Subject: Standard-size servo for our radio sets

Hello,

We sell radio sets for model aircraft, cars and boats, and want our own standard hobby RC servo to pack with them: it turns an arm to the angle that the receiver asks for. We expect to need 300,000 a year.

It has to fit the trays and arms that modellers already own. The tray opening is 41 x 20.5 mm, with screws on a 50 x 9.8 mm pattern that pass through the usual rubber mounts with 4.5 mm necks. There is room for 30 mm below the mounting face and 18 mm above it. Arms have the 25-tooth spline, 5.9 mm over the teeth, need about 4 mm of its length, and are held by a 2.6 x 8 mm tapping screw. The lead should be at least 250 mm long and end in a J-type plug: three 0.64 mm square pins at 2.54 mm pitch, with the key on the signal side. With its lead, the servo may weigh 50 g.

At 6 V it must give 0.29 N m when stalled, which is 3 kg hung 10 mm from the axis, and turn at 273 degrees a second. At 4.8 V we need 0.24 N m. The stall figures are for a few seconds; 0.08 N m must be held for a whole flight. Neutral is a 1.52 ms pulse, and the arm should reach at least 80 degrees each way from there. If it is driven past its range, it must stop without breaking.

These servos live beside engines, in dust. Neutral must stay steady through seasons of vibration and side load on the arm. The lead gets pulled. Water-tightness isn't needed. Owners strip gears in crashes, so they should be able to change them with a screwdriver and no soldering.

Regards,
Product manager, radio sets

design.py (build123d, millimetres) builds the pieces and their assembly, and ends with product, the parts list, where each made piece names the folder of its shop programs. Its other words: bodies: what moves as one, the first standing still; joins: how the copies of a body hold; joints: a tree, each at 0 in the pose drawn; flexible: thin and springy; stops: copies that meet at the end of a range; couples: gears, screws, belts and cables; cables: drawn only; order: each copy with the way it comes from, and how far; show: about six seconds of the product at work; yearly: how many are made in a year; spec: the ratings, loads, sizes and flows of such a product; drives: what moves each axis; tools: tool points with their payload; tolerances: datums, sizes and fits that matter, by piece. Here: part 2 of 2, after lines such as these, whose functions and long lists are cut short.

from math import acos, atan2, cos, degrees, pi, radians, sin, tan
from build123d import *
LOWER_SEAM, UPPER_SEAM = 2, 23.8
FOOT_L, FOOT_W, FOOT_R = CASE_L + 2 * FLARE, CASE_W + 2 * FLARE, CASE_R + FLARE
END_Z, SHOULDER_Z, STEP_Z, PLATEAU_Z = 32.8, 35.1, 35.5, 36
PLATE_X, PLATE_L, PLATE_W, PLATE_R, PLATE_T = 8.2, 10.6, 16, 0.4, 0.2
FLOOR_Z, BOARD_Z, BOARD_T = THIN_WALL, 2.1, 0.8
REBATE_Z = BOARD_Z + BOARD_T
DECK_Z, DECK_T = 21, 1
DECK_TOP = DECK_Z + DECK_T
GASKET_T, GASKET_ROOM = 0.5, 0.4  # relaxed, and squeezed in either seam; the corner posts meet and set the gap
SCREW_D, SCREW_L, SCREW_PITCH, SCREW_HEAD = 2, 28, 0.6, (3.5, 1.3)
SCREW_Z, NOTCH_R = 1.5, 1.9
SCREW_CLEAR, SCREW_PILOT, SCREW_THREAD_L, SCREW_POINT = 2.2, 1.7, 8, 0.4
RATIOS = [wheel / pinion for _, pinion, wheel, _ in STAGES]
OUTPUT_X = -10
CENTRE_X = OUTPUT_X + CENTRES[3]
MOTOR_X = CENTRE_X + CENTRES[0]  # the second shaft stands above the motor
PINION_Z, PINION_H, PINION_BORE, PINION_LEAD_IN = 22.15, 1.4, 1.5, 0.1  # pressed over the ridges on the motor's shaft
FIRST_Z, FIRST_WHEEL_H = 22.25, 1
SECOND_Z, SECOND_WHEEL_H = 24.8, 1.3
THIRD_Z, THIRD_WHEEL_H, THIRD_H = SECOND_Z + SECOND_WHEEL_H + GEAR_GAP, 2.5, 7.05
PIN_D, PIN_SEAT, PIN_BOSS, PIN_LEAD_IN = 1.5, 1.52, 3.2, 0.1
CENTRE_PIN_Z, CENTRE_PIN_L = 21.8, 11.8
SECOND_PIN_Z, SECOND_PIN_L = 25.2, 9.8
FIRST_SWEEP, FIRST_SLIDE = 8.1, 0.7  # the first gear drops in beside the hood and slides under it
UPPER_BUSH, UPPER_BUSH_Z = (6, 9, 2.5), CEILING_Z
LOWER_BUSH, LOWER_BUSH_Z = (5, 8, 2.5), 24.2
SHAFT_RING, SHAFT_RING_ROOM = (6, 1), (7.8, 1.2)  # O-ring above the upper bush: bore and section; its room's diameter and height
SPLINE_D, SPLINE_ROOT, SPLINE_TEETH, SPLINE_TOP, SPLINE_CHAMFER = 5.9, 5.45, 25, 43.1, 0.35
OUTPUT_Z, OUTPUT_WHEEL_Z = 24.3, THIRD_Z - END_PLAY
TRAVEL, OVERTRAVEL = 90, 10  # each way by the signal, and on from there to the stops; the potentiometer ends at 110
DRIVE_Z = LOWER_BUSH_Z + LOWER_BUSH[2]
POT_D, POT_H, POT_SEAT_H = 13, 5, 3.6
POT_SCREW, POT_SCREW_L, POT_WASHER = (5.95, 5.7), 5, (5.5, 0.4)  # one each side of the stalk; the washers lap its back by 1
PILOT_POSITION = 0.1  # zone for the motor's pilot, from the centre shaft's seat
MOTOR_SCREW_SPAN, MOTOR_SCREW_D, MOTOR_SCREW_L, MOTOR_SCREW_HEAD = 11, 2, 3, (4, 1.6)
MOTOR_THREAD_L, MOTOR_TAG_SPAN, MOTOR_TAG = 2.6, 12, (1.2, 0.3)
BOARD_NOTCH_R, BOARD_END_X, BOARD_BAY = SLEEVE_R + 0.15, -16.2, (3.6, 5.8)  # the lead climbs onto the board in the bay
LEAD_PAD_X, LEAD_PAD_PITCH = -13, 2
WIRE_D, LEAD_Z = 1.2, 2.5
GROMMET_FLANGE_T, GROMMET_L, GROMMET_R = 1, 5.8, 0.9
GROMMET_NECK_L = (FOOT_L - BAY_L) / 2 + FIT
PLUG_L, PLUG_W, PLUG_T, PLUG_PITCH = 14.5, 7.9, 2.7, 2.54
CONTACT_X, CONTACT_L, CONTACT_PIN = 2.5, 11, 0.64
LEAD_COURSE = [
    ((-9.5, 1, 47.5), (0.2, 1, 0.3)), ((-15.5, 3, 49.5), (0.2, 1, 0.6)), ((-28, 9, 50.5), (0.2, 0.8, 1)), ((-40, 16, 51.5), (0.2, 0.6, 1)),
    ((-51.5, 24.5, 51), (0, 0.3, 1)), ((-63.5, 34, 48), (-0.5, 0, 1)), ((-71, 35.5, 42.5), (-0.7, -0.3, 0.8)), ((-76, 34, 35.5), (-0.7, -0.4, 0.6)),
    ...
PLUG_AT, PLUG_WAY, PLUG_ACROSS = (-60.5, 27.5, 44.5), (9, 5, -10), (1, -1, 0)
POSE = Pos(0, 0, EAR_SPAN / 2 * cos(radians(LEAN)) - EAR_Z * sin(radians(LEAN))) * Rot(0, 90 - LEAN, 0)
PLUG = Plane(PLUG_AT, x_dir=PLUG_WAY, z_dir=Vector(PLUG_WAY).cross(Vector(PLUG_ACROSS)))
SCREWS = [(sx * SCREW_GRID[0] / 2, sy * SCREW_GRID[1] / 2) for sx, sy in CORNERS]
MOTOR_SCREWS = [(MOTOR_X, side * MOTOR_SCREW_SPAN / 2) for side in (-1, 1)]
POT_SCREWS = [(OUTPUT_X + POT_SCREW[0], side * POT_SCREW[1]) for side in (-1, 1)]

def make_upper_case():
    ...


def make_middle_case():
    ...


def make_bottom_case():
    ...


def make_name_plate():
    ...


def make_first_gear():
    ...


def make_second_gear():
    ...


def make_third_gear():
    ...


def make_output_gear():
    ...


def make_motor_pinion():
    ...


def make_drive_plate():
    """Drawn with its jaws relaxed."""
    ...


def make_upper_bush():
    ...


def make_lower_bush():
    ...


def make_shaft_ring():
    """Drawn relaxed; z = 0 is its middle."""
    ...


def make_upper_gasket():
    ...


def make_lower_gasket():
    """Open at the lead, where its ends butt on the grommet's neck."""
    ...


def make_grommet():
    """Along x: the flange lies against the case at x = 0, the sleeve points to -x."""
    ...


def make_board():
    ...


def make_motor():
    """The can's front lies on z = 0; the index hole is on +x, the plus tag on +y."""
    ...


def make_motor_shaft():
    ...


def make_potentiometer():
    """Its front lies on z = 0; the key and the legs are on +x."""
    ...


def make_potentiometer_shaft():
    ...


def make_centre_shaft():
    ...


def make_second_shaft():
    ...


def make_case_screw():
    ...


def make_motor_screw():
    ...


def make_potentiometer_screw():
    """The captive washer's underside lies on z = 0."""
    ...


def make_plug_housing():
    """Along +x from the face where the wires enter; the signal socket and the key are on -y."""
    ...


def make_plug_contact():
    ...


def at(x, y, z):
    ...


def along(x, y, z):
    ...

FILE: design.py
def wire(k):
    """One core of the lead, from its pad through the grommet to its contact: -1 white, 0 red, 1 black."""
    outward = along(-1, 0, 0)
    inside = [
        (at(LEAD_PAD_X, k * LEAD_PAD_PITCH, REBATE_Z + WIRE_D / 2), outward),
        (at(BOARD_END_X + BOARD_BAY[0] / 2, k * LEAD_PAD_PITCH, REBATE_Z + WIRE_D / 2), outward),
        (at(GROMMET_NECK_L + GROMMET_FLANGE_T - FOOT_L / 2, k * WIRE_D, LEAD_Z), outward),
        (at(-FOOT_L / 2 - GROMMET_L + 1, k * WIRE_D, LEAD_Z), outward),
    ]
    middles = [Vector(at(-FOOT_L / 2 - GROMMET_L, 0, LEAD_Z)), *(Vector(middle) for middle, _ in LEAD_COURSE), Vector(PLUG_AT)]
    outside = []
    for before, middle, after, (_, across) in zip(middles, middles[1:], middles[2:], LEAD_COURSE):
        way = ((middle - before).normalized() + (after - middle).normalized()).normalized()
        across = (Vector(across) - way * way.dot(Vector(across))).normalized()
        outside.append((middle + across * k * WIRE_D, way))
    ends = [(PLUG.from_local_coords((x, k * PLUG_PITCH, 0)), PLUG.x_dir) for x in (0, CONTACT_X)]
    return [["case", [round(v, 2) for v in point], [round(v, 3) for v in way]] for point, way in inside + outside + ends]


if __name__ == "__main__":
    case_screw, motor_screw, pot_screw, contact = make_case_screw(), make_motor_screw(), make_potentiometer_screw(), make_plug_contact()
    assembly = Compound(children=[
        POSE * make_middle_case(),  # Middle case-1
        POSE * make_upper_case(),  # Upper case-1
        POSE * make_bottom_case(),  # Bottom case-1
        POSE * Pos(PLATE_X, 0, PLATEAU_Z - PLATE_T) * make_name_plate(),  # Name plate-1
        POSE * Pos(OUTPUT_X, 0, OUTPUT_Z) * make_output_gear(),  # Output gear-1
        POSE * Pos(CENTRE_X, 0, THIRD_Z) * make_third_gear(),  # Third gear-1
        POSE * Pos(MOTOR_X, 0, SECOND_Z) * make_second_gear(),  # Second gear-1
        POSE * Pos(CENTRE_X, 0, FIRST_Z) * make_first_gear(),  # First gear-1
        POSE * Pos(MOTOR_X, 0, PINION_Z + PINION_H) * Rot(180, 0, 0) * make_motor_pinion(),  # Motor pinion-1
        POSE * Pos(CENTRE_X, 0, CENTRE_PIN_Z) * make_centre_shaft(),  # Centre shaft-1
        POSE * Pos(MOTOR_X, 0, SECOND_PIN_Z) * make_second_shaft(),  # Second shaft-1
        POSE * Pos(OUTPUT_X, 0, UPPER_BUSH_Z) * make_upper_bush(),  # Upper bush-1
        POSE * Pos(OUTPUT_X, 0, LOWER_BUSH_Z) * make_lower_bush(),  # Lower bush-1
        POSE * Pos(OUTPUT_X, 0, DRIVE_Z) * make_drive_plate(),  # Drive plate-1
        POSE * Pos(OUTPUT_X, 0, DECK_Z) * make_potentiometer(),  # Potentiometer-1
        POSE * Pos(OUTPUT_X, 0, DECK_Z) * make_potentiometer_shaft(),  # Potentiometer shaft-1
        *[POSE * Pos(x, y, DECK_Z - POT_H) * Rot(180, 0, 0) * pot_screw for x, y in POT_SCREWS],  # Potentiometer screw
        POSE * Pos(MOTOR_X, 0, DECK_Z) * make_motor(),  # Motor-1
        POSE * Pos(MOTOR_X, 0, DECK_Z) * make_motor_shaft(),  # Motor shaft-1
        *[POSE * Pos(x, y, DECK_TOP) * motor_screw for x, y in MOTOR_SCREWS],  # Motor screw
        POSE * Pos(0, 0, BOARD_Z) * make_board(),  # Board-1
        POSE * Pos(-FOOT_L / 2, 0, LEAD_Z) * make_grommet(),  # Grommet-1
        POSE * Pos(0, 0, UPPER_SEAM - GASKET_ROOM) * make_upper_gasket(),  # Upper gasket-1
        POSE * Pos(0, 0, LOWER_SEAM + GASKET_ROOM - GASKET_T) * make_lower_gasket(),  # Lower gasket-1
        POSE * Pos(OUTPUT_X, 0, UPPER_BUSH_Z + UPPER_BUSH[2] + SHAFT_RING_ROOM[1] / 2) * make_shaft_ring(),  # Shaft ring-1
        *[POSE * Pos(x, y, SCREW_Z) * Rot(180, 0, 0) * case_screw for x, y in SCREWS],  # Case screw
        PLUG.location * make_plug_housing(),  # Plug housing-1
        *[PLUG.location * Pos(CONTACT_X, k * PLUG_PITCH, 0) * contact for k in (-1, 0, 1)],  # Plug contact
    ])

UP, DOWN = along(0, 0, 1), along(0, 0, -1)
CASE = {"material": "PBT-GF30", "finish": "#2a2a2c plastic"}
MOTOR = "brushed DC motor RF-020, 3-pole ferrite, knurled shaft end, index hole, 6 V, 13500 rpm, 0.0021 N m and 0.82 A stalled"
POTENTIOMETER = "servo potentiometer 13 mm, 5k 10% linear, 220 deg, 1 N mm to turn, flatted shaft, legs in a stalk"
BUSH = {"material": "sintered bronze SINT-A50, oil-soaked", "finish": "bronze"}
LEAD = "servo lead with Futaba J plug, 3 x 0.14 mm2, 6 V 3 A"

product = {
    "name": "Standard servo",
    "yearly": 300000,
    "pieces": {
        "Upper case": {"folder": "upper_case", **CASE},
        "Middle case": {"folder": "middle_case", **CASE},
        "Bottom case": {"folder": "bottom_case", **CASE},
        "Name plate": {"folder": "name_plate", "material": "PET", "finish": "#1c1c1e plastic"},
        "Output gear": {"folder": "output_gear", "material": "acetal (POM)", "finish": "#ece4cc plastic"},
        "Third gear": {"folder": "third_gear", "material": "PA6", "finish": "#ece4cc plastic"},
        "Second gear": {"folder": "second_gear", "material": "acetal (POM)", "finish": "white plastic"},
        "First gear": {"folder": "first_gear", "material": "PA6", "finish": "#ece4cc plastic"},
        "Motor pinion": {"folder": "motor_pinion", "material": "brass C360", "finish": "brass"},
        "Drive plate": {"folder": "drive_plate", "material": "acetal (POM)", "finish": "black plastic", "flexible": True},
        "Grommet": {"folder": "grommet", "material": "rubber NBR", "finish": "black rubber"},
        "Upper gasket": {"folder": "upper_gasket", "material": "rubber NBR", "finish": "black rubber"},
        "Lower gasket": {"folder": "lower_gasket", "material": "rubber NBR", "finish": "black rubber"},
        "Board": {"folder": "board", "material": "FR4", "finish": "green plastic"},
        "Upper bush": {"bought": "sintered bronze bush {} x {} x {}, oil-filled".format(*UPPER_BUSH), **BUSH, "grams": 0.59},
        "Lower bush": {"bought": "sintered bronze bush {} x {} x {}, oil-filled".format(*LOWER_BUSH), **BUSH, "grams": 0.51},
        "Shaft ring": {"bought": "O-ring {} x {}, NBR".format(*SHAFT_RING), "material": "rubber NBR", "finish": "black rubber", "grams": 0.02},
        "Centre shaft": {"bought": f"needle roller {PIN_D} x {CENTRE_PIN_L} h13, flat ends, DIN 5402-3", "material": "hardened steel", "finish": "steel", "grams": 0.16},
        "Second shaft": {"bought": f"needle roller {PIN_D} x {SECOND_PIN_L} h13, flat ends, DIN 5402-3", "material": "hardened steel", "finish": "steel", "grams": 0.14},
        "Motor": {"bought": MOTOR, "material": "steel", "finish": "zinc steel", "grams": 17,
                  "threads": [{"male": False, "d": MOTOR_SCREW_D, "pitch": 0.4, "from": [0, y, 0], "to": [0, y, -MOTOR_THREAD_L]} for _, y in MOTOR_SCREWS]},
        "Motor shaft": {"bought": MOTOR, "material": "steel", "finish": "steel", "grams": 0.27},
        "Potentiometer": {"bought": POTENTIOMETER, "material": "zinc steel", "finish": "zinc steel", "grams": 1.8},
        "Potentiometer shaft": {"bought": POTENTIOMETER, "material": "brass", "finish": "brass", "grams": 0.7},
        "Potentiometer screw": {"bought": "pan head tapping screw 2 x 5 with captive washer 5.5 x 0.4, cross recess", "material": "steel", "finish": "zinc steel", "grams": 0.2,
                                "threads": [{"male": True, "d": SCREW_D, "pitch": -SCREW_PITCH, "from": [0, 0, 0], "to": [0, 0, POT_WASHER[1] - POT_SCREW_L]}]},
        "Motor screw": {"bought": "ISO7045 M2x3"},
        "Case screw": {"bought": "pan head tapping screw 2 x 28, cross recess, part threaded", "material": "steel", "finish": "nickel", "grams": 0.6,
                       "threads": [{"male": True, "d": SCREW_D, "pitch": -SCREW_PITCH, "from": [0, 0, SCREW_THREAD_L - SCREW_L], "to": [0, 0, -SCREW_L]}]},
        "Plug housing": {"bought": LEAD, "material": "PA6", "finish": "black plastic", "grams": 0.25},
        "Plug contact": {"bought": LEAD, "material": "phosphor bronze", "finish": "gold", "grams": 0.08},
    },
    "bodies": {
        "case": ["Middle case-1"],
        "output": ["Output gear-1", "Lower bush-1", "Drive plate-1", "Potentiometer shaft-1"],
        "third gear": ["Third gear-1"],
        "second gear": ["Second gear-1"],
        "first gear": ["First gear-1"],
        "rotor": ["Motor shaft-1", "Motor pinion-1"],
    },
    "joins": [
        ["Upper bush-1", "Upper case-1", "press"],
        ["Lower bush-1", "Output gear-1", "press"],
        ["Motor pinion-1", "Motor shaft-1", "press"],
        ["Drive plate-1", "Potentiometer shaft-1", "clamp"],
        ["Potentiometer-1", "Board-1", "solder"],
        ["Motor-1", "Board-1", "solder"],
        ["Name plate-1", "Upper case-1", "glue"],
    ],
    "joints": [
        {"name": "output", "type": "hinge", "on": "case", "moves": "output", "at": at(OUTPUT_X, 0, UPPER_BUSH_Z), "axis": UP, "range": [-TRAVEL, TRAVEL]},
        {"name": "third gear", "type": "hinge", "on": "case", "moves": "third gear", "at": at(CENTRE_X, 0, THIRD_Z), "axis": UP},
        {"name": "second gear", "type": "hinge", "on": "case", "moves": "second gear", "at": at(MOTOR_X, 0, SECOND_Z), "axis": UP},
        {"name": "first gear", "type": "hinge", "on": "case", "moves": "first gear", "at": at(CENTRE_X, 0, FIRST_Z), "axis": UP},
        {"name": "rotor", "type": "hinge", "on": "case", "moves": "rotor", "at": at(MOTOR_X, 0, DECK_Z), "axis": UP},
    ],
    "stops": [{"joint": "output", "at": end, "between": ["Output gear-1", "Upper case-1"]} for end in (-TRAVEL - OVERTRAVEL, TRAVEL + OVERTRAVEL)],
    "couples": [
        {"follows": "third gear", "drive": "output", "ratio": -RATIOS[3], "between": ["Third gear-1", "Output gear-1"]},
        {"follows": "second gear", "drive": "third gear", "ratio": -RATIOS[2], "between": ["Second gear-1", "Third gear-1"]},
        {"follows": "first gear", "drive": "second gear", "ratio": -RATIOS[1], "between": ["First gear-1", "Second gear-1"]},
        {"follows": "rotor", "drive": "first gear", "ratio": -RATIOS[0], "between": ["Motor pinion-1", "First gear-1"]},
    ],
    "drives": [{"joint": "output", "by": ["Motor-1", "Motor shaft-1"], "rated": 0.24, "peak": 0.29, "speed": 273, "brake": False}],
    "tools": [{"on": "Output gear-1", "at": at(OUTPUT_X, 10, SPLINE_TOP), "payload_kg": 3}],
    # Supply: one rail, 4.8 to 6 V from the receiver on the red and black cores, 8 mA idle and 0.73 A stalled.
    # Signal: pulses on the white core to the servo amplifier U1, 1.52 ms at neutral and 9.9 us a degree: 0.63 to 2.41 ms for 90 each way.
    # Each servo's neutral is set with the trimmer RV2. The travel then scatters by 3 degrees, and the stops lie 10 beyond it.
    # Motor: its tags are soldered into the board, on the outputs of the MOSFET bridge Q1 to Q4 (4 A), which U1 steers; it coasts between pulses.
    # Current limit: the controller U2 reads the motor's current over a shunt and chops the bridge at 0.73 A. After 3 s above 0.22 A
    # it chops at 0.22 A, until the motor has drawn less for 3 s.
    # Potentiometer: its legs are soldered into the board, between end resistors across U1's 2.5 V regulator, the wiper on U1's position input.
    "cables": [{"d": WIRE_D, "finish": finish, "through": wire(k)} for k, finish in ((-1, "#ece6cf plastic"), (0, "#c8242c plastic"), (1, "black plastic"))],
    "order": [
        {"group": "motor", "steps": [{"put": ["Motor-1", "Motor shaft-1"]}, {"put": ["Motor pinion-1"], "from": UP, "travel": 5}]},
        {"group": "output", "steps": [{"put": ["Output gear-1"]}, {"put": ["Drive plate-1"], "from": DOWN, "travel": 10}, {"put": ["Lower bush-1"], "from": DOWN, "travel": 6}]},
        {"group": "top", "steps": [{"put": ["Upper case-1"]}, {"put": ["Shaft ring-1"], "from": DOWN, "travel": 16}, {"put": ["Upper bush-1"], "from": DOWN, "travel": 16}, {"put": ["Name plate-1"], "from": UP, "travel": 5}]},
        {"put": ["Middle case-1"]},
        {"put": ["Potentiometer-1", "Potentiometer shaft-1"], "from": DOWN, "travel": 32},
        {"put": ["Potentiometer screw-1", "Potentiometer screw-2"], "from": DOWN, "travel": 22},
        {"put": ["@motor"], "from": DOWN, "travel": 26},
        {"put": ["Motor screw-1", "Motor screw-2"], "from": UP, "travel": 12},
        {"put": ["First gear-1"], "path": [along(-FIRST_SLIDE, 0, 0), along(0, 0, 12)]},
        {"put": ["Centre shaft-1", "Second shaft-1"], "from": UP, "travel": 12},
        {"put": ["Second gear-1"], "from": UP, "travel": 12},
        {"put": ["@output"], "from": UP, "travel": 12},
        {"put": ["Third gear-1"], "from": UP, "travel": 18},
        {"put": ["Upper gasket-1"], "from": UP, "travel": 22},
        {"put": ["@top"], "from": UP, "travel": 22},
        {"put": ["Board-1"], "from": DOWN, "travel": 12},
        # The grommet is threaded on the lead before that is soldered, and goes in with the board
        {"put": ["Grommet-1"], "from": DOWN, "travel": 6},
        {"put": ["Lower gasket-1"], "from": DOWN, "travel": 6},
        {"put": ["Bottom case-1"], "from": DOWN, "travel": 6},
        {"put": [f"Case screw-{k}" for k in (1, 2, 3, 4)], "from": DOWN, "travel": 32},
        {"put": ["Plug housing-1", "Plug contact-1", "Plug contact-2", "Plug contact-3"], "from": list(PLUG.x_dir), "travel": 10},
    ],
    "show": [
        {"move": {"output": 60}, "seconds": 0.8},
        {"move": {"output": -60}, "seconds": 1.2},
        {"move": {"output": TRAVEL}, "seconds": 1.4},
        {"move": {"output": -TRAVEL}, "seconds": 1.8},
        {"move": {"output": 0}, "seconds": 0.8},
    ],
    # The first mesh is the finest: the motor's pilot is held to the centre shaft's seat
    "tolerances": {"Middle case": {"datums": [[MOTOR_X, MOTOR_SCREW_SPAN / 3, DECK_Z], [CENTRE_X, 0, DECK_TOP]],
                                   "features": [{"at": [MOTOR_X, 0, DECK_Z + DECK_T / 2], "position": PILOT_POSITION}]}},
    "spec": {"grams": 44.5, "volts": 6, "loads": [{"joint": "output", "newton_metres": 0.29}]},
}
